Kick-off: fixed-wing surveillance UAV with removable vertical-lift gear

Coastguards and border patrols want to watch sea and land for a working day from small ships and clearings, without a runway. We will build them a long-endurance unmanned aeroplane that takes off and lands vertically. The lift gear must come off in the field. The aircraft must also leave our existing catapult and come down by parachute. We plan 100 aircraft a year.

Targets:
- Payload 4 kg, including the bought camera turret (130 mm diameter, 24 V, four M4 holes on a 56 mm square). The camera needs an all-round view below the belly and must survive belly landings.
- Take-off mass 25 kg.
- Span no more than 3.5 m. Packed for a van, no piece longer than 2 m.
- Eight hours in the air with the lift gear fitted, cruising at 75 to 90 km/h.
- At least 3 minutes of hover per flight, at full load.
- Loads: 3.8 g in flight, 10 g forward on the catapult, and 10 g down with 6 g forward in a parachute landing.
- The parachute must also work from the hover. The ground operator must be able to stop the engine if the autopilot has failed.
- Salt air, rain and full sun, with skins at up to 60 °C.
- Two people rig it with hand keys only.

The catapult's two forks push from behind on 8 mm upright pins under the airframe, 598 mm apart, and release them forwards.

Our shop and suppliers cover plastics forming, moulding and printing, casting, machining, sheet, tube and wire work, woodwork, foam, rubber and textiles, electronics assembly and the usual aircraft-model and industrial catalogue parts. We have no composite lay-up.

## Design

**What the brief fixes**

Without lay-up, skins will be plastic and spars metal, so mass is the first worry. My sum comes to 25.2 kg dry, and 29.9 kg with a full tank and the whole 4 kg payload. That is over target. I size everything for 29.9 kg (293 N), because that is what customers will fly.

The wing has 0.80 m² including the centre part. At 90 km/h the dynamic pressure is 383 Pa, so the lift coefficient is 293 / (383 × 0.80) = 0.96. At 75 km/h it is 1.38, which is about where this section stalls.

**Hovering without carrying a big engine**

One option is to hover on the cruise engine, with tilting propellers. Four 610 mm rotors at 73 N each need about 0.74 kW of ideal power, or 1.2 kW at 60% efficiency, so 4.9 kW in all. Cruise needs about 1.1 kW (lift-to-drag ratio 10, propeller efficiency 0.65). An engine for hover would idle all day.

I separate the two jobs: a 2.3 kW two-stroke for cruise, and four electric rotors on two booms that bolt under the wings. Each boom has its own batteries, so only signal wires cross the joint. The rotors stand about 1,230 mm apart across the aircraft, which keeps their tips outside the 456 mm pusher propeller.

Each lift motor is rated at 2 N m at 6,000 rpm, which is 1.26 kW. Full-load hover sits right on that rating on average, and the front pair, which carries slightly more than half the weight, goes above it. If the propeller makes its thrust at a lower speed, the torque rises further, so this needs a thrust stand. At its full 113 N a rotor takes about 2.4 kW, inside the 2.5 kW peak; but at 6,000 rpm that is 3.8 N m against a peak of 3.5, so full thrust is to be tested too. By this sum they are too weak, so a stronger, heavier type must be chosen from the stand's figures. The controllers carry 80 A and see about 55 A.

**A tail that stays when the booms go**

A tail carried on the booms would leave with them. A level tail on the body would lie in the rear rotors' wash. Two fins at 41° rise from the body and pass more than 100 mm above the blades, and two ruddervators do the work of three surfaces.

The engine goes behind, which keeps exhaust and propeller away from the camera and air data probes. The price is that the blades reach 68 mm below the belly. The starter-generator therefore turns them level and holds them for hover and landing.

**Wing and joints**

The van limit rules out a one-piece wing. I part it 310 mm each side of the middle. A 22 × 3 mm tube in 7075-T6 joins each panel to a reamed sleeve through the body. One panel lifts 115 N at 1 g, 0.66 m out, giving 76 N m; the boom's weight takes off 10. At 3.8 g that is 250 N m on a section modulus of 753 mm³, so 332 MPa against a yield near 500. Aircraft practice asks the joint to bear 1.5 times the load unbroken. At 31.7 kg, with fuel for eight hours, that is 402 N m: a 2 mm wall would see about 700 MPa, where the alloy breaks near 570, and 3 mm sees 534.

The sleeve takes this moment over along the joiner's inner 205 mm and carries it on into the body. A second tube round it, 28 × 1.4 mm and 400 mm long, raises its section modulus to 1,255 mm³, so it sees 320 MPa. Outside that tube the sleeve bears at most 54% of the moment on 576 mm³, or about 375 MPa. With a tube of 300 mm it would be 78% and 545 MPa, too close to breaking.

One rear rotor at full thrust twists the wing by 113 N × 0.587 m = 66 N m. A 6 mm pin 122 mm behind the joiner takes this as 540 N. An 8 mm doubler beside the 5 mm root rib spreads the twist round the spar: 13 mm of bond sees about 5 MPa, where the rib alone would see 13.

**Skins, frames and small shapes**

At 100 a year, injection tools for 1.4 m skins are hard to justify, and printing them would mean many joints. I vacuum-form ASA, which stands sunlight: 1.5 mm for the body, 1 mm for the larger hatches and the booms, 0.8 mm for wings and fins. The tools need draft, so body and wing split into upper and lower halves. Foam webs are there to stop the thin wing skins from buckling, which isn't yet shown for hot skins. Most frames, floors and ribs are 3 mm birch plywood, laser-cut and varnished; tenons locate the floors in the frames. Small double-curved pieces such as the winglets and fin roots are printed.

Control surfaces are sawn from one extruded ASA profile, so both panels end in the same straight wedge. A hot aileron grows more than the spruce strip that holds its hinge brackets. Over 450 mm and 40 K that is about 1.6 mm at the furthest bracket, where the slot leaves 2 mm each side.

**Boom**

The backbone is a folded 6061-T6 channel, 60 × 23 × 1.5 mm. One rotor bends it with 113 N × 0.52 m = 59 N m, or about 140 MPa beside the pylon. Its tip gives about 10 mm. Folded floors close the outer ends against twisting. Two posts 70 mm apart take the boom to the wing, with at most about 860 N of pull in a bolt.

**Camera, tank and recovery**

The turret rides on two 8 mm rods and drops 100 mm, which puts its tilt axis 41 mm below the belly. Drawn in, the ball ends 5 mm above the belly's lowest level. The lead screw is rated for 100 N against 39 N of payload. Its 7° lead angle holds by friction above about 0.13, which landing shocks must confirm; if it slips, the raised carriage needs a latch.

The tank holds 4.1 litres, about 3 kg, close to the balance point. Full, it pushes back with 340 N at 10 g, so the frame behind it is solid.

The parachute is rated for 30 kg. Its ejector has its own cell and fall sensor, so it doesn't depend on flight power. The latch pulls 40 N against a hatch spring of about 8 N, but the squeezed foam tape loads its pin too. The pull needed must be measured, and softer tape chosen if it is too high.

**Drives and wiring**

At 90 km/h a fully deflected aileron needs about 0.18 N m; its servo gives 1.5. The smaller ruddervators each have a servo of the same type. The pusher needs about 1.5 to 2 N m in cruise, depending on its speed, and the engine gives 3.

The generator charges a backup battery and feeds 24 V for payload and radio, and two fused 8 V rails for servos and engine. The radio's cut-off line breaks the ignition on the distribution board, without the autopilot. Signal leads and fuel hoses run through the frame windows, and blind-mate plugs connect the wings.

**Assembly and service**

Floors, frames, tank and engine go into the open hull; the deck is then bonded on. Hatches on foam tape reach the electronics and engine. In the field each wing and fin slides on and is held by a strap with two M3 screws, and each boom by two M5 bolts. That takes two sizes of key.

**Check against the brief**

The changes called for here and for the lift motors aren't in the model below yet; it can't be released without them and the buyer's answers.

- Payload 4 kg: the turret fits and its lift is rated for the load, but the take-off mass is then over target; the 10 g landing is to be tested.
- Camera view: missed level aft, where the turning pusher blades cross it; clear elsewhere. Will the buyer accept that, or must the turret drop 46 mm further (68 − 41, and 19 for half the lens), plus 22 mm for each degree the aircraft flies nose-up, as the blades are 1.28 m behind? That takes a deeper body. Belly landing: to be tested, since the camera's opening has no lid.
- Take-off mass 25 kg: missed, at 29.9 kg. At 25 kg there is no fuel aboard. Will the buyer accept this, rising past 31.7 kg with fuel for eight hours, stronger motors, larger lift batteries and a deeper wing, or should we buy in the lighter skins and spars named below?
- Span 3.5 m: met, 3.49 m.
- Packed length 2 m: met; the body, and a boom with its blades lengthwise, are each about 1.7 m.
- Eight hours: missed by estimate. Cruise and electrics take about 1.25 kW, so 3 kg of fuel lasts about 5 hours. Eight need at least 4.8 kg (3 × 8 / 5), so a tank of about 6.6 litres and, at 31.7 kg, a larger parachute. Frames, floor and airbag leave no room for that tank, so the body must grow by up to 0.18 m (60% of the tank's 303 mm), which still packs.
- Cruise speed: 90 km/h to be tested; 75 km/h missed at full load. The wing needs a deeper chord, still to be worked out against drag and mass.
- Hover 3 minutes: missed by estimate with fuel for eight hours. 80% of 4.4 Ah at 55 A gives 3.8 minutes before motor losses, and about 3.5 at 31.7 kg. If motors and controllers lose 15%, that is just under 3.0, so larger lift batteries are needed, sized on the thrust stand; to be tested.
- 3.8 g: to be tested; by hand calculation the wing joint stays about 34% below yield, or 29% at 31.7 kg. At 1.5 times the load it stays about 6% below breaking at that mass, and that margin is used up at about 33 kg. The 22 × 0.9 mm middle spar is weaker where the root spar ends, 520 mm out: 30.5 N m at 1 g and 31.7 kg becomes about 575 MPa at 1.5 times the load, so it may break. The root spar must reach further out.
- Catapult: the pin size and spacing fit. At 31.7 kg each pin sees 1,555 N, 8 mm from its fitting, or 247 MPa in bending. The pins drawn are unhardened and may yield near that; hardened ones must replace them and be proof-loaded.
- Parachute landing and ejection from hover: to be tested. Before that, the ejector needs a line that stops the rotors, as only the autopilot can do so in flight and blades may catch the cords.
- Independent engine stop: provided; to be tested.
- Salt, rain and sun: stainless screws and varnished wood; sealing to be tested. Spars, joiners and boom beams are still bare aluminium in the model and must be anodised. Rain can enter the booms' top holes, so the controllers there must be sealed. At 60 °C the wing skins would outgrow their spars by about 4 mm; bonds and buckling have to be worked out.
- Rigging: two sizes of hand key are enough; the work of two people is to be tested.

Other trade-offs remain. The tank is shut in by bonded frames and can't be removed. Ribs are set square on their round spars by a jig. I estimate that a light payload needs about 0.7 kg of nose ballast, to be confirmed by weighing. Laminated skins and carbon spars would be the way back towards 25 kg.

design.py (build123d, millimetres) builds the pieces and their assembly, and ends with product, the parts list, where each made piece names the folder of its shop programs. Its other words: bodies: what moves as one, the first standing still; joins: how the copies of a body hold; joints: a tree, each at 0 in the pose drawn; stops: copies that meet at the end of a range; loops: pins that close a linkage; couples: gears, screws, belts and cables; cables: drawn only; order: each copy with the way it comes from, and how far; show: about six seconds of the product at work; yearly: how many are made in a year; spec: the ratings, loads, sizes and flows of such a product; drives: what moves each axis; tools: tool points with their payload; balances: it walks, flies, swims or balances; unit: two parts of one bought reducer or screw. Part 1 of 5:

FILE: design.py
"""Long-endurance surveillance UAV with a V-tail, a pusher engine and two detachable lift booms.

x runs along the span to port, y aft from the wing's leading edge, z up from the belly."""
import math
from functools import cache

from build123d import *


BOND, SEAT_PLAY = 0.1, 0.03  # glue line; for the retaining compound round a pin in its reamed hole
PLY = 3
M3_CLEAR, M4_CLEAR, M5_CLEAR = 3.4, 4.5, 5.5

# ---------------------------------------------------------------- body
WALL, HATCH_T = 1.5, 1
PRINTED_WALL = 1.2
TAPE, TAPE_W = 0.8, 10  # the foam tape under a hatch, which squeezes it by a quarter
HATCH_UNDER = 0.65  # hatches lie on the skin, not in a joggle
HATCH_TOP, COVER_TOP = HATCH_UNDER + HATCH_T, BOND / 2 + HATCH_T
SEAM, LEDGE, HATCH_R = 0.8, 13, 9  # gap at a cap, lap of a hatch, its corners
CAP_Y, TAIL_Y = -640, 880
# y, deck height, crease, half width, shoulder height, chine height, belly half width, belly height
BODY = [(-734, 102, 4, 10, 100, 98, 3, 92), (-722, 107, 15, 30, 103, 98, 8, 79), (-690, 115, 31, 58, 106, 98, 24, 62),
        (-640, 126, 47, 90, 112, 101, 48, 43), (-520, 158, 64, 132, 130, 113, 87, 17), (-430, 177, 72, 148, 145, 125, 102, 8),
        (-300, 193, 77, 157, 159, 141, 110, 2), (-130, 207, 81, 161, 174, 163, 113, 0.2), (0, 213, 82, 160, 181, 172, 111, 0.2),
        (270, 220, 80, 145, 175, 165, 101, 0.2), (450, 222, 76, 130, 169, 159, 88, 14), (640, 221, 64, 114, 163, 153, 72, 48),
        (760, 218, 56, 101, 160, 152, 60, 76), (880, 212, 48, 82, 159, 152, 47, 106)]
# x, leading edge, trailing edge, height above the chord, depth below it
STUB = [(95, -150, 300, 34, 80), (130, -140, 298, 34, 66), (150, -112, 291, 32, 48), (168, -68, 282, 30, 30), (190, -38, 275, 28, 18),
        (220, -18, 272, 27, 11), (265, -5, 270, 27, 9), (310, 0, 270, 27, 8.5)]
# Blend between body and stub: y, its reach on each face, and how deep its edges lie under them
BLEND = [(-60, 6, 2.5), (-25, 12, 0.4), (230, 10, 0.4), (262, 7, 0.4), (280, 3, 2)]
# Half outlines of the hatches from above, and whole ones of the covers on the port stub
NOSE_HATCH = [(85, -604), (121, -468), (72, -440)]
MAIN_HATCH = [(120, -431), (123, -128)]
CHUTE_HATCH = [(38, -124), (46, -112), (116, -112), (102, -20), (102, 380)]
ENGINE_COVER = [(99, 412), (87, 660), (64, 920)]
FRONT_COVER = [(139, -8), (216, 4), (216, 70), (139, 70)]
REAR_COVER = [(136, 90), (270, 90), (270, 204), (146, 204)]
CHUTE_BAY = [(102, -112), (102, 380)]  # the outer edge of the ledge round the parachute's opening
STUB_WINDOWS = [(165, 203, 24, 49), (159, 255, 109, 149)]  # x from, to, y from, to
MAIN_SCREWS = [(52, -424), (113, -392), (114, -290), (115, -190), (55, -135)]
ENGINE_SCREWS = [(14, 419), (45, 419), (90, 440), (88, 496), (85, 554), (83, 612), (79, 668), (72, 760), (65, 830)]
FRONT_SCREWS = [(147, 6), (208, 16), (208, 60), (147, 60)]
REAR_SCREWS = [(145, 99), (196, 99), (262, 99), (262, 196), (196, 196), (154, 196)]
CORNER = dict(at=(129, -117), turn=-64, reach=13, width=8)  # the brass plates beside the parachute hatch's front corners
DOME_SCREWS = [(30, -528), (27, -564)]
CAP_SCREWS = [(53, -651, True), (22, -651, False)]  # x, y, from above
NOSE_WINDOW = [(42, -588), (74, -588), (103, -474), (70, -456), (42, -456)]
HOSE_HOLE = (0, -548, 16)  # y and diameter of the way from the dome into the nose
DOME = dict(y=-535, z=146, size=(45, 56, 38), hood=(20, 55, 43), brim=(48, 58, 3.2), seat=3.7, notch=14, wall=1.6)
PITOT = dict(z=166, tip=-726, root=-560, d=6, wall=1)
NOSE_CAMERA = dict(z=179, front=-584, d=10, length=22, barrel=15)
ANTENNAS = {"port": (242, 138, 201), "starboard": (-188, 120, 203), "body": (135, -353, 166)}  # x, y, height of the seat
COWL = dict(foot=(665, 49), roof=(693, 41), top=285, window=(70, 30, 260), wall=1.5, plug=36)  # front and half width at foot and roof
CYLINDER_SLOT = (716, 43)  # front and half width
LEAD_HOLE = dict(y=770, z=236, d=22, bore=7.5)  # in the cowl's side; the plug cap passes it before its slit grommet goes in
BAFFLE = dict(first=790, last=878, width=77, depth=70, top=279, t=0.5, r=3, plug=24, screws=(44, 72))  # between cylinder and cowl

# ---------------------------------------------------------------- inside the body
NOSE_FRAME_Y, FRONT_FRAME_Y, CRADLE_Y, STOP_Y, REAR_FRAME_Y, FIREWALL_Y = -435.5, -117, 38, 203.5, 396, 712
NOSE_FLOOR_Z, PAYLOAD_Z, CENTRE_FLOOR_Z, REAR_FLOOR_Z = 50.5, 14.5, 105.5, 93.5  # middle of each
PLATE, PAYLOAD_T = 2, 3  # aluminium sheet of firewall and small fittings, and of the payload plate
TENON = 24
TENON_X = {"nose": 60, "payload": 55, "centre": 45, "rear": 40, "cradle": 116}
BAY_X, BAY_TOP, BAY_TENON_Z, BAY_TENON_Y = 93.5, 196, 152, (-40, 280)
BAY_HUMP = (205, 32, 58)  # top, and half lengths at top and foot, of the wall over the wing's spar
PROP_Y, PAYLOAD_BEAM = -585, dict(x=88.5, height=30)  # the frame under the nose floor; the beams along the payload plate
FLANGE, NOTCH = 2, 12  # of a unit that is screwed down from above, and the room round its screws
GROMMET_D, FIREWALL_WAY = 32, (67, 131)
TAIL_RING = dict(length=28, wall=1.6, flange=(9, 3), floor=56)  # width and thickness of its flange; half width of the floor that passes it
FIREWALL_SCREWS = [(30, 211), (77, 186), (98, 150), (70, 90), (30, 72)]  # x, z
INSERT_D, INSERT_DEPTH, BOSS_D = 4, 5, 9  # for an M3 insert
CHINE_STRIPS = {"nose": (-622, -442), "bay": (-394, -158), "rear": (424, 660), "tail": (718, 850)}  # from, to
CHINE_LAP, CHINE_DEPTH = 8, 5  # of those strips on hull and on deck; their inner face from the chine
TANK_PAD, TANK_PAD_Y, TANK_PLAY, PICKUP_Y = (120, 20, 10), (-30, 92), (4, 1.5), 130  # play beside and above it, to shrink and swell
KICK = dict(x=14, outer=10, wire=0.7, coils=7, free=32, fitted=11.5)  # the spring that lifts the parachute hatch off its tape
TANK = dict(size=(180, 303, 87), y=(FRONT_FRAME_Y + STOP_Y) / 2, z=52.5, r=16, wall=3, filler=(0, -75, 22))
VENT = dict(at=(56, -240), d=5, height=12)  # the tank breathes through the belly
AIRBAG = dict(y=292, size=(140, 160))
EJECTOR = dict(y=232, size=(172, 262, 10), box=(120, 32, 44))  # its tray, and the box with gas cartridge, cell and trigger at the front
CHUTE = dict(y=249, size=(168, 224, 82))
HATCH_RIB = dict(x=68, half=84, depth=16, ys=(-77, 361))  # the frame under the parachute hatch
CHUTE_HINGE_Y, LATCH_Y, LATCH_Z, LATCH_TRAVEL, LATCH_H = 387, -88, 186, 10, 16
BOARD = dict(size=(64, 110, 1.6), r=3, at=(-48, 2), holes=(55, 101), height=12)
AUTOPILOT = dict(size=(46, 76, 24), at=(45, 15), holes=(34, 62), height=8, flange=3)
BACKUP = dict(size=(64, 146, 44), y=-545)
SERVICE = dict(at=(255, 112), switch=20.25, filler=12)  # under the stubs, and their holes: main switch to port, fuel filler to starboard
TURRET_Y, TILT_Z, TURRET_D, TURRET_TOP, TURRET_BOLTS = -335, 59, 130, 152, 56
LIFT_TRAVEL, LIFT_LEAD, ROD_X, ROD_Y, ROD_D, LEAD_Y = 100, 2, 78, -290, 8, -250
CARRIAGE_T, BRIDGE_Z, BUSH_D, STAY_W = 4, 158, 15, 16
BUSH_FLANGE, BUSH_BOLTS = (25, 25, 5), 24
ENGINE_Y, CRANK_Z, CYLINDER_Y, DRIVER_Y, MOUNT_SQUARE, MOUNT_L = 728, 160, 107, 214, 70, 15  # cylinder and driver from the engine's back
THROTTLE_X = 46
SILENCER = dict(x=-49, y=124, z=-5.5, d=34, length=104, bosses=72, reach=24)  # its middle from the engine's back; bosses: apart, and out from its axis
SHIELD = dict(length=116, t=0.5, r=1, web=12, flanges=([(33, 44)], [(41, 27), (49, 22)]))  # angle and width of those above, and those below
PUSHER = dict(radius=228, pitch=356, width=42, angle=9, steepest=34)

# ---------------------------------------------------------------- wing and fins
SKIN = 0.8
JOINT_X, JOINT_GAP, WING_Z = 310, 0.6, 172
DIHEDRAL, INCIDENCE = 1, 1.5
TOP_SLOPE, FLAT_SLOPE, EDGE = 0.2, 0.034, 1  # the straight faces that end in the trailing edge, and half its thickness
# root and tip: leading edge, trailing edge, height; spar: y and z at root and tip; surface: its ends along the trailing edge;
# arm, brackets: from the surface's inner end; play: at its ends, for it to grow in the sun
WING = dict(span=1410, root=(0, 270, 27), tip=(48, 230, 18), spar=((78, 9.7), (100, 6)), surface=(480, 1350), arm=95, brackets=(210, 435, 660), play=(2, 3.5))
FIN = dict(span=460, root=(0, 240, 19), tip=(170, 348, 16.5), spar=((72, 6), (217, 5.2)), surface=(24, 440), arm=182, brackets=(285, 131), play=(1.5, 2))
SPARS = {"root": (25, 1.4, 1, 520), "middle": (22, 0.9, 460, 1000), "outer": (20, 0.9, 950, 1260)}
JOINER = dict(d=22, wall=3, inboard=205, outboard=230, r=600, chamfer=1)
SLEEVE_TUBE = dict(d=25, wall=1.5, bore=22.225, reamed=210, mouth=23.5)  # reamed 7/8 in and countersunk for the joiners
DOUBLER = dict(d=28, wall=1.4, half=200)  # round the sleeve, where it bears more than about half of the joiners' moment
RIBS = {"inner": 155, "aileron": 462, "servo": 640, "middle": 840, "outer": 1040, "tip": 1240}
WEBS = {"front": 0.2, "main": 0.355, "middle": 0.48, "rear": 0.62}  # share of the chord; rigid foam between the skins keeps them from buckling
WEB_T, WEB_LAP, WEB_RUNS = 4, 6, {"inner": (32, 298), "outer": (312, 1398)}  # its depth in a rib's slot; from, to, on each side of the boom's hard point
SERVO_ROOM, LEAD_WINDOW = (519, 604, 12), (205, 6, 30, 8)  # from, to and top of a web's arch over the servo; where the boom's lead crosses the rear web
EDGE_STRIP = dict(first=6, last=1398, depth=6)  # backs the seam of the wing's skins
FIN_RIBS = {"inner": 112, "outer": 290}
ROOT_RIB_T, PIN_Y, PIN_Z, PLUG_Y, PLUG_Z, PLUG = 5, 200, 5, 140, 8, (26, 12)
INCIDENCE_PIN, PIN_HOLE = (6, 16), 6.2  # it holds wing and boom against pitching; its hole in the root rib
ROOT_WINDOWS = [(41, 6.5, 34, 16), (109, 9, 24, 16), (174, 7, 30, 10)]  # y, z, length and height
ROOT_DOUBLER_T, ROOT_DOUBLER_L = 8, 40  # round the spar on the root rib, and its length along the chord
STRAP_Y, STRAP_REACH = 104, 22
LAUNCH_X, LAUNCH_Y, LAUNCH_T, LAUNCH_PIN = 299, 56, 12, (8, 36)  # the catapult's fork pushes this pin from behind, and is open to the front
PROBE_TIP, PROBE_SEAT = -80, (22, 33)  # of the air data probe in each stub's nose
WINGLET_R, WINGLET_H, SPIGOT, TIP_GAP = 21, 76, 10, 0.15
FIN_ANGLE, TAIL_Z, KNEE_X, KNEE_R, FIN_START, FIN_Y, FIN_TIP = 41, 160, 172, 40, 42, 642, 20
TAIL_SPAR = dict(d=12, wall=2.5, half=161, pin_y=800, lead_y=750)
FIN_SEAM_X, FIN_STRAP, FIN_PIN_L = 117, (131, 672), 30  # where a fin parts from its stub; the middle of its lock strap
FIN_SPAR = dict(d=12, wall=1, start=-30, end=440)
KNEE_BLOCK = dict(ahead=14, behind=24)  # a fin's root is solid from skin to skin this far from the tail spar
SEAM_RIB = dict(t=6, window=(28, 11))  # from that block to the fin's pin; the servo's plug passes its window
NOSE_R, HINGE_D, COVE, REAR_SPAR, TANG_D = 5.2, 2, 6.4, 6, 4  # a surface's round nose, its wire, the gap's front, the spar ahead of it and its holes
SERVO_Y, SERVO_Z, ARM = -52, 1, 15  # the servo's axis from the hinge, and the length of its arm and the horn
SERVO_COVER, SERVO_WINDOW, COVER_T, FRAME_T = (-47, 22, -97, -27), (-37, 12, -89, -35), 1.2, 4  # x from, to, y from, to
FAIRING = dict(width=26, height=14, nose=-94, full=-64, end=-27, wall=1.2)
AILERON_THROW, RUDDERVATOR_THROW = 20, 25

# ---------------------------------------------------------------- lift booms
BOOM_X, BOOM_Y, BOOM_DROP = 305, 120, 92  # the middle of a boom's belly from the wing's root
BOOM_WALL, BOOM_END, ROTOR_Y = 1, 470, 550
BOOM = [(y, top, crease, 41, shoulder, 27, 35, 0) for y, top, crease, shoulder in
        ((-470, 40, 28, 32), (-290, 40, 28, 32), (-215, 48, 26, 37), (-130, 63, 24, 49), (-70, 66, 24, 52), (30, 66, 24, 52), (85, 52, 26, 40), (140, 43, 27, 34), (290, 40, 28, 32), (470, 40, 28, 32))]
POD = [(460, 40, 28, 41, 32, 27, 35, 0), (475, 40, 28, 41, 32, 27, 35, 0), (515, 40, 36, 48, 33, 27, 39, 0), (550, 40, 38, 49, 33, 27, 40, 0),
       (590, 38, 32, 45, 32, 27, 37, 0), (622, 35, 16, 31, 31, 27, 24, 1), (640, 32, 7, 15, 30, 27, 10, 4), (647, 30, 2, 5, 29, 27, 3, 9)]
BEAM = dict(half=585, width=60, depth=23, top=28, t=1.5, r=4)
BOOM_FLOOR = dict(first=306, width=56.8, depth=9, top=0, t=1, r=1.5)  # closes the beam against twisting
PAD_T, PYLON_T, POST_D, POST_Y, POST_TOP = 3, 4, 14, (105, 175), -2.5  # posts in the wing's coordinates
BOLT_SEATS, HARD_POINT_T = (21, 15), 12
FORMER_Y, FORMER_T, ESC_Y, PAD_Y = (-300, -74, 74, 300), 8, 385, (-255, -125, 125, 255)
BOOM_PLUG_Y, BOOM_PLUG_D, LAMP_Y, LAMP_D = 100, 16, 170, 8
ARMING_Y, ARMING_D = -50, 16  # under the boom's middle, clear of both rotors
MONITOR = dict(size=(40, 44, 16), y=20, screws=17, way=22, socket=14)  # of the lift batteries; its charging socket looks down
LIFT_BATTERY, BATTERY_PAD, BUFFER = (53, 212, 23.2), (46, 16, 3), (8, 18, 4)  # with its foam pads, and the foam buffers at its ends
MOTOR_D, MOTOR_FOOT_D, MOTOR_H, MOTOR_BOLTS, PROP_BOLTS, HUB_T = 80, 62, 27, 35, 20, 11  # bolt circles
ROTOR = dict(radius=305, pitch=200, width=58, angle=6, steepest=26)
PROBE_COVER_L, RING_R, EYE_D, STREAMER = 84, 11, 6, (30, 126, 1)


# ================================================================ curves and sections
def between(rows, at):
    """The row at this station, on smooth curves through the rows that never overshoot them."""
    k = max(0, min(sum(r[0] <= at for r in rows) - 1, len(rows) - 2))
    step = rows[k + 1][0] - rows[k][0]
    t = min(max((at - rows[k][0]) / step, 0), 1)
    past = at - rows[k][0] - t * step

    def slope(j, i):
        near = [(rows[m + 1][i] - rows[m][i]) / (rows[m + 1][0] - rows[m][0]) for m in (j - 1, j) if 0 <= m < len(rows) - 1]
        return 2 * near[0] * near[-1] / (near[0] + near[-1]) if near[0] * near[-1] > 0 else 0

    return [(1 + 2 * t) * (1 - t) ** 2 * rows[k][i] + t * (1 - t) ** 2 * step * slope(k, i) + t * t * (3 - 2 * t) * rows[k + 1][i]
            + t * t * (t - 1) * step * slope(k + 1, i) + past * slope(k + (past > 0), i) for i in range(1, len(rows[0]))]


def stations(first, last, count):
    return [first + (last - first) * k / count for k in range(count + 1)]


def closed(edges, *corners):
    """The face inside a chain of edges, closed by straight lines over these corners."""
    ends = [edges[-1] @ 1, *corners, edges[0] @ 0]
    return Face(Wire([*edges, *(Edge.make_line(a, b) for a, b in zip(ends, ends[1:]))]))


def rounded(points, radius, grow=0):
    """A polygon with round corners, grown all round."""
    with BuildSketch() as sketch:
        Polygon(*points, align=None)
        if grow:
            offset(amount=grow, kind=Kind.INTERSECTION)
        fillet(sketch.vertices(), radius)
    face = sketch.face()
    return face if face.normal_at().Z > 0 else -face


def span_rectangle(x0, x1, y0, y1, radius=3):
    return rounded([(x0, y0), (x1, y0), (x1, y1), (x0, y1)], radius)


def whole(half):
    return [*half, *((-x, y) for x, y in reversed(half))]


def flank(rows, y, inset, upper):
    """Half a faceted section: the control points of flat, crease, facet and shoulder, and last the chine."""
    def corners(at):
        top, crease, half, shoulder, chine, belly, bottom = between(rows, at)
        knee = shoulder if upper else chine - 0.12 * (chine - bottom)
        level, flat = (top, crease) if upper else (bottom, belly)
        return [Vector(0, level), Vector(flat, level), Vector(half - 0.07 * abs(knee - chine), knee), Vector(half, chine)]

    c, ahead, behind = corners(y), corners(y - 1), corners(y + 1)
    ways = [(b - a).normalized() for a, b in zip(c, c[1:])]
    inward = [Vector(w.Y, -w.X) * (1 if upper else -1) for w in ways]
    shift = [n * inset * math.hypot(1, n.dot(behind[k] + behind[k + 1] - ahead[k] - ahead[k + 1]) / 4) for k, n in enumerate(inward)]
    meet = lambda k: c[k] + shift[k - 1] + ways[k - 1] * ((shift[k] - shift[k - 1]).dot(inward[k]) / ways[k - 1].dot(inward[k]))
    run = (c[2] - c[1]).length
    first, second = (0.05 * run, 0.2 * run) if upper else (min(0.24 * run, 0.45 * c[1].X), 0.1 * run)
    rim = c[3] + shift[2] - ways[2] * (shift[2].Y / ways[2].Y)
    return [c[0] + shift[0], c[1] - ways[0] * first + shift[0], meet(1), c[1] + ways[1] * first + shift[1], c[2] - ways[1] * second + shift[1], meet(2), rim - (c[3] - c[2]) * 0.2, rim]


def arch(rows, y, inset, upper, to_chine=False):
    """The upper or lower half of a section, from shoulder to shoulder or on to the chines."""
    r, l = ([Vector(side * p.X, y, p.Y) for p in flank(rows, y, inset, upper)] for side in (1, -1))
    edges = [Edge.make_bezier(l[6], l[5], l[4]), Edge.make_line(l[4], l[3]), Edge.make_bezier(l[3], l[2], l[1]), Edge.make_line(l[1], r[1]),
             Edge.make_bezier(r[1], r[2], r[3]), Edge.make_line(r[3], r[4]), Edge.make_bezier(r[4], r[5], r[6])]
    return [Edge.make_line(l[7], l[6]), *edges, Edge.make_line(r[6], r[7])] if to_chine else edges


def section(rows, y, inset=0):
    """A whole section, this far under the skin."""
    upper, lower = arch(rows, y, inset, True), arch(rows, y, inset, False)
    return Face(Wire([*upper, Edge.make_line(upper[-1] @ 1, lower[-1] @ 1), *lower, Edge.make_line(lower[0] @ 0, upper[0] @ 0)]))


def skirted(edges, level):
    """Half a section with drafted walls from its ends on to this level, as a forming tool has it."""
    a, b = edges[0] @ 0, edges[-1] @ 1
    out = Vector(b.X - a.X, b.Y - a.Y).normalized() * 0.07
    return closed(edges, Vector(b.X, b.Y, level) + out * abs(b.Z - level), Vector(a.X, a.Y, level) - out * abs(a.Z - level))


def chine(y):
    return between(BODY, y)[4]


def aerofoil(lead, trail, height, depth, upper, tail=EDGE, slope=TOP_SLOPE):
    """(y, z) along one face of a flat-bottomed aerofoil: its curved part from the nose on, then the trailing edge."""
    chord = trail - lead
    if upper:
        straight = min(0.66 * (height - tail) / slope, 0.36 * chord)
        join = Vector(trail - straight, tail + slope * straight)
        crest, lean = Vector(lead + 0.33 * chord, height), Vector(1, -slope) * 0.2 * straight
        spans = [(Vector(lead, 0), Vector(lead, 0.55 * height), Vector(lead + 0.15 * chord, height), crest),
                 (crest, crest + Vector(0.17 * chord, 0), join - lean, join)]
    else:
        flat = lambda f: Vector(trail - f * chord, -tail - (depth - tail) * f / 0.78)
        spans = [(Vector(lead, 0), Vector(lead, -0.8 * depth), flat(0.92), flat(0.78))]
    curve = lambda s, t: s[0] * (1 - t) ** 3 + s[1] * 3 * t * (1 - t) ** 2 + s[2] * 3 * t * t * (1 - t) + s[3] * t ** 3
    return [curve(spans[0], t) for t in stations(0, 1, 8)] + [curve(s, t) for s in spans[1:] for t in stations(0, 1, 5)[1:]] + [Vector(trail, tail if upper else -tail)]


def inside(face_at, x, inset, upper, short=0):
    """The points of an aerofoil's face at station x, moved in by a wall; face_at gives them for any station."""
    here, inner, outer = ([Vector(at, p.X, p.Y) for p in face_at(at)] for at in (x, x - 0.5, x + 0.5))
    moved = []
    for k, p in enumerate(here):
        along = Vector(0, 0, 1 if upper else -1) if k == 0 else here[-1] - here[-2] if k >= len(here) - 2 else here[k + 1] - here[k - 1]
        across = outer[k] - inner[k]
        normal = across.cross(along).normalized() * (1 if upper else -1)
        moved.append(p - normal * inset + across * normal.X * inset)
    return moved[:-1] + [moved[-1] - (moved[-1] - moved[-2]).normalized() * (inset + short)]


def face_edges(points):
    return [Edge.make_spline(points[:-1], parameters=list(range(len(points) - 1))), Edge.make_line(points[-2], points[-1])]


# ================================================================ places
UPRIGHT = (Align.CENTER, Align.CENTER, Align.MIN)
HANGING = (Align.CENTER, Align.CENTER, Align.MAX)
FLIP = Rot(180, 0, 0)
ACROSS = Plane.XZ.location  # a flat piece stood up as a frame
ALONG = Plane.YZ.location  # and as a rib


def pointing(at, way, x_dir=None):
    return Plane(origin=at, x_dir=x_dir, z_dir=way).location


def twin(place, across="x"):
    """The place to starboard of a piece that is symmetric across this axis of its own, or is mirrored across x."""
    frame, other = Plane(place), lambda v: Vector(-v.X, v.Y, v.Z)
    return pointing(other(frame.origin), other(frame.z_dir) * (-1 if across == "z" else 1), other(frame.x_dir) * (-1 if across == "x" else 1))


def both(places, across="x"):
    return [*places, *(twin(p, across) for p in places)]


def point(place, *at):
    return (place * Pos(*at)).position


def square(side, other=None):
    return [(i * side / 2, j * (other or side) / 2) for i in (1, -1) for j in (1, -1)]


def bolt_circle(d):
    return square(d / math.sqrt(2))


def on_skin(form, x, y, upper=True):
    """The place on a form's skin above or below this spot, its z pointing out."""
    hits = form.find_intersection_points(Axis((x, y, -500), (0, 0, 1)))
    at, normal = (max if upper else min)(hits, key=lambda h: h[0].Z)
    normal = normal if (normal.Z > 0) == upper else -normal
    return pointing(at, normal, Vector(0, 1, 0).cross(normal))


def holes(places, d, reach=5):
    """Drilled holes through a skin, square to it."""
    return [Solid.make_cylinder(d / 2, 2 * reach, Plane(p * Pos(0, 0, -reach))) for p in places]


def rod(start, end, d):
    way = Vector(end) - Vector(start)
    return Solid.make_cylinder(d / 2, way.length, Plane(origin=start, z_dir=way))


def mirrored(part):
    with BuildPart() as other:
        add(part)
        mirror(about=Plane.YZ, mode=Mode.REPLACE)
    return other.part


# ================================================================ body shell
OVERRUN = 12  # the lofts run this far past the trimmed ends
BODY_YS = [CAP_Y - OVERRUN, CAP_Y, CAP_Y + OVERRUN] + stations(CAP_Y + OVERRUN, NOSE_FRAME_Y, 7)[1:] + stations(NOSE_FRAME_Y, TAIL_Y + OVERRUN, 25)[1:]
TOOL_FOOT = {True: 72, False: 186}  # level to which the skirts of deck and hull run


@cache
def body_form(inset, upper):
    """All that lies inside the deck or the hull, this far under its skin."""
    with BuildPart() as form:
        loft([skirted(arch(BODY, y, inset, upper), TOOL_FOOT[upper]) for y in BODY_YS])
    return form.part


def stub_face(x, upper):
    lead, trail, height, depth = between(STUB, x)
    rise = lambda y: chine(lead) + (chine(trail) - chine(lead)) * (y - lead) / (trail - lead)
    return [Vector(p.X, p.Y + rise(p.X)) for p in aerofoil(lead, trail, height, depth, upper, WALL + BOND)]


@cache
def stub_form(inset, upper):
    """The same for the port wing stub."""
    def profile(x):
        points = inside(lambda at: stub_face(at, upper), x, inset, upper)
        points[0] += Vector(0, -0.1, -1.5 if upper else 1.5)
        return skirted(face_edges(points), TOOL_FOOT[upper] + (2 if upper else -2))

    with BuildPart() as form:
        loft([profile(x) for x in stations(STUB[0][0], JOINT_X + OVERRUN, 16)])
    return form.part


def root_blend(inset, upper):
    def profile(y):
        reach, sunk = between(BLEND, y)
        side = Wire(arch(BODY, y, inset, upper, True)[5:])
        stub = Edge.make_spline([on_skin(stub_form(inset, upper), x, y, upper).position for x in stations(116, 164, 6)])
        corner = side.closest_points(stub)[0]
        a, b = side.param_at_point(corner), stub.param_at_point(corner)
        reach += inset * math.tan(math.radians((side % a).get_angle(stub % b)) / 2)
        ends = side @ (a - reach / side.length), stub @ (b + reach / stub.length)
        inward = (corner - (ends[0] + ends[1]) / 2).normalized()
        return closed([Edge.make_bezier(*(p + inward * sunk for p in (ends[0], corner, ends[1])))], corner + inward * 6)

    with BuildPart() as blend:
        loft([profile(y) for y in stations(BLEND[0][0], BLEND[-1][0], 20)])
    return blend.part


HATCHES = [whole(h) for h in (NOSE_HATCH, MAIN_HATCH, CHUTE_HATCH, ENGINE_COVER)]
LEDGES = [whole(h) for h in (MAIN_HATCH, CHUTE_BAY, ENGINE_COVER)]


@cache
def half_form(inset, upper):
    """Deck or hull with both stubs, solid."""
    with BuildPart() as form:
        add(body_form(inset, upper))
        for part in (stub_form(inset, upper), root_blend(inset, upper)):
            add([part, part.mirror(Plane.YZ)])
    return form.part


def beyond_chine(upper):
    """The room above or below the chine, between the trimmed ends."""
    line = Edge.make_spline([(-JOINT_X, y, chine(y)) for y in stations(CAP_Y, TAIL_Y, 76)])
    level = 260 if upper else -20
    return Solid.extrude(closed([line], (-JOINT_X, TAIL_Y, level), (-JOINT_X, CAP_Y, level)), (2 * JOINT_X, 0, 0))


@cache
def half_shell(upper):
    outer, inner, room = half_form(0, upper), half_form(WALL, upper), beyond_chine(upper)
    with BuildPart() as shell:
        add(outer)
        add(room, mode=Mode.INTERSECT)
        add(inner, mode=Mode.SUBTRACT)
    return shell.part


@cache
def body_solid(inset, first, last):
    with BuildPart() as solid:
        loft([section(BODY, y, inset) for y in stations(first, last, max(4, round((last - first) / 40)))])
    return solid.part


def deck_spots(spots):
    return [on_skin(body_form(0, True), side * x, y) for side in (1, -1) for x, y in spots]


def stub_spots(spots):
    return [on_skin(stub_form(0, True), x, y) for x, y in spots]


WING_AT = Pos(JOINT_X + JOINT_GAP, 0, WING_Z) * Rot(0, -DIHEDRAL, 0) * Rot(-INCIDENCE, 0, 0)
FIN_AT = Pos(KNEE_X, FIN_Y, TAIL_Z) * Rot(0, -FIN_ANGLE, 0) * Pos(FIN_START, 0, 0)
BOOM_AT = WING_AT * Pos(BOOM_X, BOOM_Y, -BOOM_DROP)


def spar_point(panel, x):
    (y0, z0), (y1, z1) = panel["spar"]
    return Vector(x, y0 + (y1 - y0) * x / panel["span"], z0 + (z1 - z0) * x / panel["span"])


SLEEVE = point(WING_AT, *spar_point(WING, 0))  # where the joiner bends
KNEE = point(FIN_AT, *spar_point(FIN, FIN["spar"][0][1] * math.tan(math.radians(FIN_ANGLE / 2)) - FIN_START))  # where fin spar and tail spar meet
MAIN_AT, ENGINE_AT, DOME_AT = deck_spots(MAIN_SCREWS), deck_spots(ENGINE_SCREWS), deck_spots(DOME_SCREWS)
FRONT_AT, REAR_AT = stub_spots(FRONT_SCREWS), stub_spots(REAR_SCREWS)
STRAP_STUB_AT = stub_spots([(JOINT_X - STRAP_REACH, STRAP_Y)])
CAP_AT = [on_skin(body_solid(0, CAP_Y - 40, CAP_Y + 20), side * x, y, upper) for side in (1, -1) for x, y, upper in CAP_SCREWS]
CORNER_AT = on_skin(body_form(0, True), *CORNER["at"]) * Rot(0, 0, CORNER["turn"])
CORNER_SCREWS = [CORNER_AT * Pos(end * CORNER["reach"], 0, 0) for end in (1, -1)]
DECK_SCREWS = [*MAIN_AT, *ENGINE_AT, *DOME_AT, *both(FRONT_AT + REAR_AT + STRAP_STUB_AT + CORNER_SCREWS)]
VENT_AT = on_skin(body_form(0, False), *VENT["at"], False)
SWITCH_AT = on_skin(stub_form(0, False), *SERVICE["at"], False)
FILLER_AT = twin(SWITCH_AT, "y")
HULL_HOLES = [(VENT_AT, VENT["d"] + 0.5), (SWITCH_AT, SERVICE["switch"]), (FILLER_AT, SERVICE["filler"])]
HULL_HOLES += [(Pos(side * LAUNCH_X, LAUNCH_Y, chine(LAUNCH_Y) - STUB[-1][-1]) * FLIP, LAUNCH_PIN[0] + 1) for side in (1, -1)]
# Holes in the deck's sides: place, diameter, depth
SIDE_HOLES = [(pointing((side * 125, y, KNEE.Z), (side, 0, 0)), d, 50) for side in (1, -1)
              for y, d in ((KNEE.Y, TAIL_SPAR["d"] + 0.2), (TAIL_SPAR["lead_y"], 8))]
SIDE_HOLES += [(pointing((side * LAUNCH_X, -8, SLEEVE.Z), (0, -1, 0)), 6.5, 22) for side in (1, -1)]
SIDE_HOLES += [(Pos(*ANTENNAS["body"]), 9, 20), (Pos(*HOSE_HOLE[:2], 170), HOSE_HOLE[2], 25)]


def deck_openings():
    """The openings under the hatches, from above."""
    port = [span_rectangle(*window, HATCH_R) for window in STUB_WINDOWS] + [rounded(NOSE_WINDOW, HATCH_R)]
    return [*(rounded(o, HATCH_R, -LEDGE) for o in LEDGES), *port, *(f.mirror(Plane.YZ) for f in port)]


def hull_openings():
    """For the camera and the airbag."""
    with BuildSketch() as sketch:
        with Locations((0, TURRET_Y)):
            Circle(TURRET_D / 2 + 4)
        with Locations((0, AIRBAG["y"])):
            RectangleRounded(AIRBAG["size"][0] + 2, AIRBAG["size"][1] + 2, 13)
    return sketch.faces()


def make_hull():
    shell = half_shell(False)
    with BuildPart() as hull:
        add(shell)
        extrude(hull_openings(), 30, both=True, mode=Mode.SUBTRACT)
        add([hole for place, d in HULL_HOLES for hole in holes([place], d)], mode=Mode.SUBTRACT)
    return hull.part


def make_deck():
    shell = half_shell(True)
    with BuildPart() as deck:
        add(shell)
        extrude(deck_openings(), 260, dir=(0, 0, 1), mode=Mode.SUBTRACT)
        add(holes(DECK_SCREWS, M3_CLEAR) + [rod(p.position, point(p, 0, 0, -depth), d) for p, d, depth in SIDE_HOLES], mode=Mode.SUBTRACT)
    return deck.part


def hatch_blank(form, outline, screws, top=HATCH_TOP):
    """A cover that follows the skin."""
    with BuildPart() as blank:
        extrude(Pos(0, 0, TOOL_FOOT[True] + 10) * rounded(outline, HATCH_R), 200)
        add(form(-top, True), mode=Mode.INTERSECT)
        add(form(HATCH_T - top, True), mode=Mode.SUBTRACT)
        if screws:
            add(holes(screws, M3_CLEAR), mode=Mode.SUBTRACT)
    return blank.part


def make_seal(outline, screws=()):
    """Foam tape, stuck on the deck inside this outline."""
    with BuildPart() as tape:
        with BuildSketch(Plane.XY.offset(TOOL_FOOT[True] + 10)):
            add(rounded(outline, HATCH_R, -1.5))
            add(rounded(outline, 3, -1.5 - TAPE_W), mode=Mode.SUBTRACT)
            split(bisect_by=Plane.XZ.offset(4 - TAIL_Y))
        extrude(amount=200)
        add(body_form(-TAPE - BOND / 2, True), mode=Mode.INTERSECT)
        add(body_form(-BOND / 2, True), mode=Mode.SUBTRACT)
        if screws:
            add(holes(screws, M3_CLEAR), mode=Mode.SUBTRACT)
    return tape.part


def make_dome_seal():
    (rear_x, rear_y), (front_x, front_y), out = *DOME_SCREWS, 1.5 + TAPE_W / 2
    return make_seal(whole([(front_x + out, front_y - out), (rear_x + out, rear_y + out)]), DOME_AT)


def make_nose_hatch():
    with BuildPart() as hatch:
        add(hatch_blank(body_form, HATCHES[0], DOME_AT))
        add(rod((*HOSE_HOLE[:2], 120), (*HOSE_HOLE[:2], 190), HOSE_HOLE[2]), mode=Mode.SUBTRACT)
    return hatch.part


def make_main_hatch():
    return hatch_blank(body_form, HATCHES[1], MAIN_AT)


def make_parachute_hatch():
    return hatch_blank(body_form, HATCHES[2], [])


def cylinder_slot():
    front, half = CYLINDER_SLOT
    return rounded(whole([(half, front), (half, TAIL_Y + 40)]), HATCH_R)


def make_engine_cover():
    with BuildPart() as cover:
        add(hatch_blank(body_form, HATCHES[3], ENGINE_AT))
        split(bisect_by=Plane.XZ.offset(-TAIL_Y))
        extrude(cylinder_slot(), 260, mode=Mode.SUBTRACT)
    return cover.part


def make_port_front_cover():
    return hatch_blank(stub_form, FRONT_COVER, FRONT_AT, COVER_TOP)


def make_starboard_front_cover():
    return mirrored(make_port_front_cover())


def rear_cover(antenna):
    """With a level seat for an antenna's socket."""
    x, y, seat = abs(antenna[0]), *antenna[1:]
    with BuildPart() as cover:
        with Locations((x, y, seat)):
            Cone(13, 9, 16, align=HANGING)
        add(stub_form(-HATCH_T / 2, True), mode=Mode.SUBTRACT)
        add(hatch_blank(stub_form, REAR_COVER, REAR_AT, COVER_TOP))
        with Locations((x, y, seat)):
            Cylinder(4.1, 30, align=HANGING, mode=Mode.SUBTRACT)
    return cover.part


def make_port_rear_cover():
    return rear_cover(ANTENNAS["port"])


def make_starboard_rear_cover():
    return mirrored(rear_cover(ANTENNAS["starboard"]))


def make_antenna_base():
    with BuildPart() as base:
        with Locations(ANTENNAS["body"]):
            Cylinder(9, 24, align=HANGING)
            Cylinder(4.1, 24, align=HANGING, mode=Mode.SUBTRACT)
        add(body_form(-BOND / 2, True), mode=Mode.SUBTRACT)
    return base.part


def make_nose_cap():
    tip, seam = BODY[0][0], CAP_Y - SEAM / 2
    along = lambda end: [end + (seam - end) * (k / 12) ** 1.5 for k in range(13)]
    with BuildPart() as cap:
        loft([section(BODY, y) for y in along(tip)])
        loft([section(BODY, y, WALL) for y in stations(tip + 14, seam + 1, 10)], mode=Mode.SUBTRACT)
        add(holes(CAP_AT, M3_CLEAR), mode=Mode.SUBTRACT)
    return cap.part


def make_nose_ring():
    """Bonded into the body's mouth; the cap slides onto it."""
    with BuildPart() as ring:
        loft([section(BODY, y, WALL + 0.15) for y in stations(CAP_Y - 19, CAP_Y + 13, 4)])
        loft([section(BODY, y, WALL + 4) for y in stations(CAP_Y - 20, CAP_Y + 14, 4)], mode=Mode.SUBTRACT)
        add([rod(point(p, 0, 0, -WALL - 1.5), point(p, 0, 0, -WALL - 6), 9) for p in CAP_AT])
        add(holes(CAP_AT, 4, 9), mode=Mode.SUBTRACT)  # for M3 inserts
    return ring.part


def make_tail_ring():
    """Bonded into hull and deck; it carries the firewall and the tail spar."""
    back, (flange, thick) = FIREWALL_Y - PLATE / 2, TAIL_RING["flange"]
    front, skin = back - TAIL_RING["length"], WALL + 1.5 * BOND
    above, below = (flank(BODY, back, skin + flange, upper) for upper in (True, False))
    with BuildPart() as room:
        add(body_solid(skin + TAIL_RING["wall"], front - 1, back - thick))
        extrude(Pos(0, back + 1, 0) * ACROSS * rounded(whole([(p.X, p.Y) for p in (above[2], above[7], below[5], below[2])]), 12), thick + 2, dir=(0, -1, 0))
        add([rod((x, back + 2, z), (x, back - INSERT_DEPTH - 3, z), BOSS_D + 2) for x, z in pairs(*FIREWALL_SCREWS)], mode=Mode.SUBTRACT)
        add([rod((side * 82, KNEE.Y, KNEE.Z), (side * 120, KNEE.Y, KNEE.Z), TAIL_SPAR["d"] + 6) for side in (1, -1)], mode=Mode.SUBTRACT)
    with BuildPart() as ring:
        add(body_solid(skin, front, back))
        add(room.part, mode=Mode.SUBTRACT)
        add([rod((x, back, z), (x, back - INSERT_DEPTH - 1, z), INSERT_D) for x, z in pairs(*FIREWALL_SCREWS)], mode=Mode.SUBTRACT)
        add(rod((-120, KNEE.Y, KNEE.Z), (120, KNEE.Y, KNEE.Z), TAIL_SPAR["d"] + 0.25), mode=Mode.SUBTRACT)
    return ring.part


@cache
def make_port_chine_strip(name):
    """Laps the seam from inside, and guides the deck onto the hull."""
    first, last = CHINE_STRIPS[name]
    profiles = [Pos(between(BODY, y)[2], y, chine(y)) * ACROSS * Rectangle(2 * CHINE_DEPTH, 2 * CHINE_LAP) for y in stations(first, last, 6)]
    with BuildPart() as strip:
        loft(profiles)
        add(body_solid(WALL + 1.5 * BOND, first - 5, last + 5), mode=Mode.INTERSECT)
    return strip.part


def make_starboard_chine_strip(name):
    return mirrored(make_port_chine_strip(name))


def make_corner_plate():
    with BuildSketch() as outline:
        SlotCenterToCenter(2 * CORNER["reach"], CORNER["width"])
    return flat(outline.face(), 1, bores=pairs((CORNER["reach"], 0, M3_CLEAR)))


def egg(size, z):
    """A whole ellipsoid round the dome's middle."""
    with BuildPart() as shape:
        Sphere(1, rotation=(90, 0, 0), arc_size3=360)
        scale(by=size)
    return Pos(0, DOME["y"], z) * shape.part


def screw_notch(place, r, floor):
    """Round a screw of the dome, and open toward its brim."""
    outward = -point(place.inverse(), 0, DOME["y"], place.position.Z)
    with BuildPart() as notch:
        with BuildSketch(Plane(place).offset(floor)):
            with Locations(Rot(0, 0, math.degrees(math.atan2(outward.Y, outward.X))) * Pos(DOME["notch"] / 2, 0)):
                SlotCenterToCenter(DOME["notch"], 2 * r)
        extrude(amount=40)
    return notch.part


NOSE_CAMERA_AT = pointing((0, NOSE_CAMERA["front"], NOSE_CAMERA["z"]), (0, -1, 0))


def make_nose_dome():
    z, root = PITOT["z"], PITOT["root"]
    half_width, half_length, brim = DOME["brim"]
    with BuildPart() as dome:
        with BuildSketch(Plane.XY.offset(TOOL_FOOT[True] + 10)):
            with Locations((0, DOME["y"])):
                Ellipse(half_width, half_length)
        extrude(amount=100)
        add(body_form(-brim, True), mode=Mode.INTERSECT)
        add([egg(DOME["size"], DOME["z"]), egg(DOME["hood"], DOME["z"] + 2)])
        add(egg(tuple(s - DOME["wall"] for s in DOME["size"]), DOME["z"]), mode=Mode.SUBTRACT)
        with BuildSketch(Plane.YZ):  # the snout that holds the pitot tube
            with BuildLine():
                Polyline((root - 34, z), (root, z), (root, z + 10), (root - 22, z + 10))
                Bezier((root - 22, z + 10), (root - 31, z + 10), (root - 34, z + 5))
                Line((root - 34, z + 5), (root - 34, z))
            make_face()
        revolve(axis=Axis((0, 0, z), (0, 1, 0)))
        add(rod(point(NOSE_CAMERA_AT, 0, 0, 2), point(NOSE_CAMERA_AT, 0, 0, -NOSE_CAMERA["length"] - 2), NOSE_CAMERA["barrel"]))
        add([screw_notch(place, 5.2, -2) & egg(tuple(s - 0.5 for s in DOME["size"]), DOME["z"]) for place in DOME_AT])
        add(body_form(-HATCH_TOP, True), mode=Mode.SUBTRACT)
        add(holes(DOME_AT, M3_CLEAR) + [screw_notch(place, 3.5, DOME["seat"]) for place in DOME_AT], mode=Mode.SUBTRACT)
        add(rod((0, root - 45, z), (0, root + 1, z), PITOT["d"] + 0.2), mode=Mode.SUBTRACT)
        add([rod(point(NOSE_CAMERA_AT, 0, 0, NOSE_CAMERA["length"]), point(NOSE_CAMERA_AT, 0, 0, -depth), d)
             for d, depth in ((NOSE_CAMERA["d"] + 0.2, NOSE_CAMERA["length"]), (NOSE_CAMERA["d"] - 4, NOSE_CAMERA["length"] + 8))], mode=Mode.SUBTRACT)
    return dome.part


def make_pitot_tube():
    return tube(PITOT["d"], PITOT["wall"], PITOT["root"] - PITOT["tip"])


def make_wing_probe():
    return tube(PITOT["d"], PITOT["wall"], PROBE_SEAT[1] - PROBE_TIP)


def tube(d, wall, length):
    with BuildPart() as piece:
        with BuildSketch():
            Circle(d / 2)
            Circle(d / 2 - wall, mode=Mode.SUBTRACT)
        extrude(amount=length)
    return piece.part


COWL_FOOT_Z = 205
COWL_LEAN = (COWL["foot"][1] - COWL["roof"][1]) / (COWL["top"] - COWL_FOOT_Z)
LEAD_AT = pointing((COWL["wall"] / 2 + COWL_LEAN * (LEAD_HOLE["z"] - COWL_FOOT_Z) - COWL["foot"][1], LEAD_HOLE["y"], LEAD_HOLE["z"]), (-1, 0, COWL_LEAN))
BAFFLE_SCREWS = [(x, (BAFFLE["first"] + BAFFLE["last"]) / 2 + y) for x, y in square(*BAFFLE["screws"])]
BAFFLE_HOLES = [(0, ENGINE_Y + CYLINDER_Y, BAFFLE["plug"]), *((x, y, M3_CLEAR) for x, y in BAFFLE_SCREWS)]


def cowl_form(inset):
    with BuildPart() as form:
        for (front, half), z in ((COWL["foot"], COWL_FOOT_Z), (COWL["roof"], COWL["top"] - inset)):
            with BuildSketch(Plane.XY.offset(z)):
                Polygon(*whole([(half - inset, front + inset), (half - inset, TAIL_Y + 20)]), align=None)
        loft()
        fillet([e for e in form.edges() if e.center().Z > 210 and e.center().Y < TAIL_Y], 10 - inset)
    return form.part


def make_cylinder_cowl():
    width, height, z = COWL["window"]
    with BuildPart() as cowl:
        add(cowl_form(0))
        add(cowl_form(COWL["wall"]), mode=Mode.SUBTRACT)
        split(bisect_by=Plane.XZ.offset(2 - TAIL_Y))
        add(body_form(-HATCH_TOP - BOND / 2, True), mode=Mode.SUBTRACT)
        with BuildSketch(Plane.XZ.offset(-COWL["foot"][0])):
            with Locations((0, z)):
                RectangleRounded(width - 4, height, 5)
        extrude(amount=-34, mode=Mode.SUBTRACT)
        with Locations((0, ENGINE_Y + CYLINDER_Y, COWL["top"])):
            Cylinder(COWL["plug"] / 2, 8, mode=Mode.SUBTRACT)
        add(holes([LEAD_AT], LEAD_HOLE["d"]), mode=Mode.SUBTRACT)
        with Locations([(x, y, BAFFLE["top"]) for x, y in BAFFLE_SCREWS]):
            Cylinder(BOSS_D / 2, INSERT_DEPTH, align=UPRIGHT)
            Cylinder(INSERT_D / 2, INSERT_DEPTH, align=UPRIGHT, mode=Mode.SUBTRACT)
    return cowl.part


def make_cylinder_baffle():
    """Bright aluminium; the cooling air runs on both sides of it."""
    with BuildPart() as baffle:
        extrude(Pos(0, BAFFLE["first"], 0) * ACROSS * channel_section(BAFFLE), BAFFLE["last"] - BAFFLE["first"], dir=(0, 1, 0))
        add([rod((x, y, BAFFLE["top"] - 1), (x, y, BAFFLE["top"] + 1), d) for x, y, d in BAFFLE_HOLES], mode=Mode.SUBTRACT)
    return baffle.part


SHIELD_HOLES = [(0, end * SILENCER["bosses"] / 2, M3_CLEAR) for end in (1, -1)]


def make_heat_shield():
    """Bright aluminium, between the silencer and the skin; the propeller draws air along both its faces."""
    def corners(side, flanges):
        points, turn = [Vector(side * SHIELD["web"] / 2, SHIELD["t"] / 2)], 0
        for angle, width in flanges:
            turn += math.radians(angle)
            points.append(points[-1] + Vector(side * math.cos(turn), math.sin(turn)) * width)
        return points

    above, below = (corners(side, flanges) for side, flanges in zip((1, -1), SHIELD["flanges"]))
    with BuildPart() as shield:
        with BuildSketch(Plane.XZ):
            with BuildLine():
                FilletPolyline(*reversed(below), *above, radius=SHIELD["r"] + SHIELD["t"] / 2)
            trace(line_width=SHIELD["t"])
        extrude(amount=SHIELD["length"] / 2, both=True)
        add([rod((x, y, -1), (x, y, 1), d) for x, y, d in SHIELD_HOLES], mode=Mode.SUBTRACT)
    return shield.part


# ================================================================ frames and floors
# Bought boxes: size, place of the middle of the foot, the piece that carries it and its thickness
MODULES = {
    "Data radio": ((66, 78, 24), pointing((70, NOSE_FRAME_Y - PLY / 2, 95), (0, -1, 0), (1, 0, 0)), "Nose frame", PLY),
    "Payload computer": ((66, 78, 30), pointing((-70, NOSE_FRAME_Y - PLY / 2, 95), (0, -1, 0), (1, 0, 0)), "Nose frame", PLY),
    "Airspeed sensor": ((24, 34, 14), Pos(58, -530, NOSE_FLOOR_Z + PLY / 2), "Nose floor", PLY),
    "Power unit": ((130, 72, 36), Pos(0, -172, PAYLOAD_Z + PAYLOAD_T / 2), "Payload plate", PAYLOAD_T),
    "Engine controller": ((62, 86, 22), Pos(42, 480, REAR_FLOOR_Z + PLY / 2), "Rear floor", PLY),
    "Ignition module": ((38, 62, 24), Pos(-36, 640, REAR_FLOOR_Z + PLY / 2), "Rear floor", PLY),
    "Fuel pump": ((44, 84, 34), Pos(-46, 480, REAR_FLOOR_Z + PLY / 2), "Rear floor", PLY),
}
LATCH_AT = pointing((31, FRONT_FRAME_Y + PLY / 2, LATCH_Z), (0, 1, 0), (1, 0, 0))
LATCH_HOLES = [(-17, 0), (17, 0)]
STEPPER_HOLES = 26  # NEMA 14
PLATE_TOP, STAY_Z = PAYLOAD_Z + PAYLOAD_T / 2, BRIDGE_Z + 1.5 * PLATE
BEAM_SLOT = (PAYLOAD_BEAM["x"], PLATE_TOP + PAYLOAD_BEAM["height"] / 2, PLY, TENON - 4)
BATTERY_STOP_Y = BACKUP["y"] + BACKUP["size"][1] / 2 + 2


def flanged(name):
    """The units on floors are screwed down from above; those on the nose frame through it from behind."""
    return MODULES[name][2] != "Nose frame"


def feet(size):
    return [(side * (size[0] / 2 - 6), side * (size[1] / 2 - 6)) for side in (1, -1)]

def module_holes(carrier):
    return [point(place, *spot, 0) for size, place, on, _ in MODULES.values() if on == carrier for spot in feet(size)]


def frame_outline(y, thickness=PLY):
    """The inside of the body at a frame, laid flat."""
    slope = max(abs(b - a) / 2 for a, b in zip(between(BODY, y - 1), between(BODY, y + 1)))
    inset = WALL + BOND + 0.9 * slope * thickness / 2
    return ACROSS.inverse() * Pos(0, -y, 0) * section(BODY, y, inset)


def hull_half(y, z):
    """Half the width inside the hull."""
    side = flank(BODY, y, WALL + 2 * BOND, False)
    bilge = [side[1] * (1 - t) ** 2 + side[2] * 2 * t * (1 - t) + side[3] * t * t for t in stations(0, 1, 12)] + [side[4]]
    a, b = next((a, b) for a, b in zip(bilge, bilge[1:]) if b.Y > z or b is bilge[-1])
    return a.X + (b.X - a.X) * (z - a.Y) / (b.Y - a.Y)


def floor_outline(first, last, z):
    edge = [(hull_half(y, z - PLY / 2), y) for y in stations(first, last, 8)]
    sides = [Edge.make_spline([(s * x, y, 0) for x, y in edge]) for s in (1, -1)]
    face = Face(Wire([*sides, *(Edge.make_line(sides[0] @ t, sides[1] @ t) for t in (0, 1))]))
    return face if face.normal_at().Z > 0 else -face


def flat(outline, thickness, tenons=(), slots=(), windows=(), bores=()):
    """A piece cut from sheet, about its middle plane. tenons, slots, windows: (x, y, width, height); bores: (x, y, diameter)."""
    with BuildPart() as piece:
        with BuildSketch():
            add(outline if outline.faces()[0].normal_at().Z > 0 else -outline.faces()[0])
            for x, y, width, height in tenons:
                with Locations((x, y)):
                    Rectangle(width, height)
            for x, y, width, height in slots:
                with Locations((x, y)):
                    Rectangle(width + 2 * BOND, height + 2 * BOND, mode=Mode.SUBTRACT)
            for x, y, width, height in windows:
                with Locations((x, y)):
                    RectangleRounded(width, height, min(12, width / 3, height / 3), mode=Mode.SUBTRACT)
            for x, y, d in bores:
                with Locations((x, y)):
                    Circle(d / 2, mode=Mode.SUBTRACT)
        extrude(amount=thickness / 2, both=True)
    return piece.part


def pairs(*features):
    return [(side * x, *rest) for x, *rest in features for side in (1, -1)]


def make_nose_frame():
    return flat(frame_outline(NOSE_FRAME_Y), PLY, slots=pairs((TENON_X["nose"], NOSE_FLOOR_Z, TENON, PLY), (TENON_X["payload"], PAYLOAD_Z, TENON, PAYLOAD_T), BEAM_SLOT,
                                                             (ROD_X, STAY_Z, STAY_W, PLATE)),
                windows=[(0, 110, 56, 96)], bores=[(p.X, p.Z, M3_CLEAR) for p in module_holes("Nose frame")])


def make_front_frame():
    return flat(frame_outline(FRONT_FRAME_Y), PLY, windows=[(0, 143, 150, 46), *pairs((125, 138, 34, 40))],
                slots=pairs((TENON_X["payload"], PAYLOAD_Z, TENON, PAYLOAD_T), BEAM_SLOT, (TENON_X["centre"], CENTRE_FLOOR_Z, TENON, PLY), (BAY_X, BAY_TENON_Z, PLY, TENON)),
                bores=[(point(LATCH_AT, *spot, 0).X, LATCH_Z, M3_CLEAR) for spot in LATCH_HOLES])


def make_rear_frame():
    return flat(frame_outline(REAR_FRAME_Y), PLY, windows=[(0, 54, 140, 50), (0, 163, 140, 76), *pairs((111, 140, 18, 34))],
                slots=pairs((TENON_X["centre"], CENTRE_FLOOR_Z, TENON, PLY), (TENON_X["rear"], REAR_FLOOR_Z, TENON, PLY), (BAY_X, BAY_TENON_Z, PLY, TENON)))


def low_frame(y, floor=CENTRE_FLOOR_Z, tenon_x=TENON_X["cradle"], thickness=PLY):
    """The part of a frame under a floor, with its tenons."""
    with BuildSketch() as sketch:
        add(frame_outline(y, thickness))
        Rectangle(400, floor - PLY / 2, align=(Align.CENTER, Align.MIN), mode=Mode.INTERSECT)
        with Locations([(side * tenon_x, floor - 1) for side in (1, -1)]):
            Rectangle(TENON / 2, PLY + 2)
    return sketch.face()


def make_floor_frame():
    """Cut to the hull at its front face."""
    return flat(low_frame(PROP_Y - PLY / 2, NOSE_FLOOR_Z, TENON_X["nose"], 0), PLY)


def make_battery_stop():
    return flat(span_rectangle(-25, 25, 0, 16, 1), PLY, tenons=[(0, 0, TENON, 2 * PLY)])


def make_tank_pad():
    width, length, thickness = TANK_PAD
    return flat(span_rectangle(-width / 2, width / 2, -length / 2, length / 2), thickness)


def make_tank_cradle():
    with BuildPart() as cradle:
        add(flat(low_frame(CRADLE_Y), PLY))
        with BuildSketch():
            with Locations((0, TANK["z"])):
                RectangleRounded(TANK["size"][0] + 2 * TANK_PLAY[0], TANK["size"][2] + 2 * TANK_PLAY[1], TANK["r"])
        extrude(amount=PLY, both=True, mode=Mode.SUBTRACT)
    return cradle.part


def make_tank_stop():
    return flat(low_frame(STOP_Y), PLY)


def make_firewall():
    mounts = [(x, CRANK_Z + z, M5_CLEAR) for x, z in square(MOUNT_SQUARE)]
    return flat(frame_outline(FIREWALL_Y, PLATE), PLATE, slots=pairs((TENON_X["rear"], REAR_FLOOR_Z, TENON, PLY)),
                bores=[*mounts, *pairs((*FIREWALL_WAY, GROMMET_D), *((x, z, M3_CLEAR) for x, z in FIREWALL_SCREWS))])


def make_nose_floor():
    back = NOSE_FRAME_Y - PLY / 2
    return flat(floor_outline(CAP_Y + 18, back, NOSE_FLOOR_Z), PLY, tenons=pairs((TENON_X["nose"], back, TENON, 2 * PLY)),
                slots=[*pairs((BACKUP["size"][0] / 2 + 1.5, BACKUP["y"], 3, 22), (TENON_X["nose"], PROP_Y, TENON / 2, PLY)), (0, BATTERY_STOP_Y, TENON, PLY)],
                windows=[(-66, -510, 36, 60)], bores=[(p.X, p.Y, M3_CLEAR) for p in module_holes("Nose floor")])


def spots_of(unit):
    return [(unit["at"][0] + x, unit["at"][1] + y) for x, y in square(*unit["holes"])]


def airbag_holes():
    return [(x, AIRBAG["y"] + y) for x, y in square(AIRBAG["size"][0] - 24, AIRBAG["size"][1] - 24)]
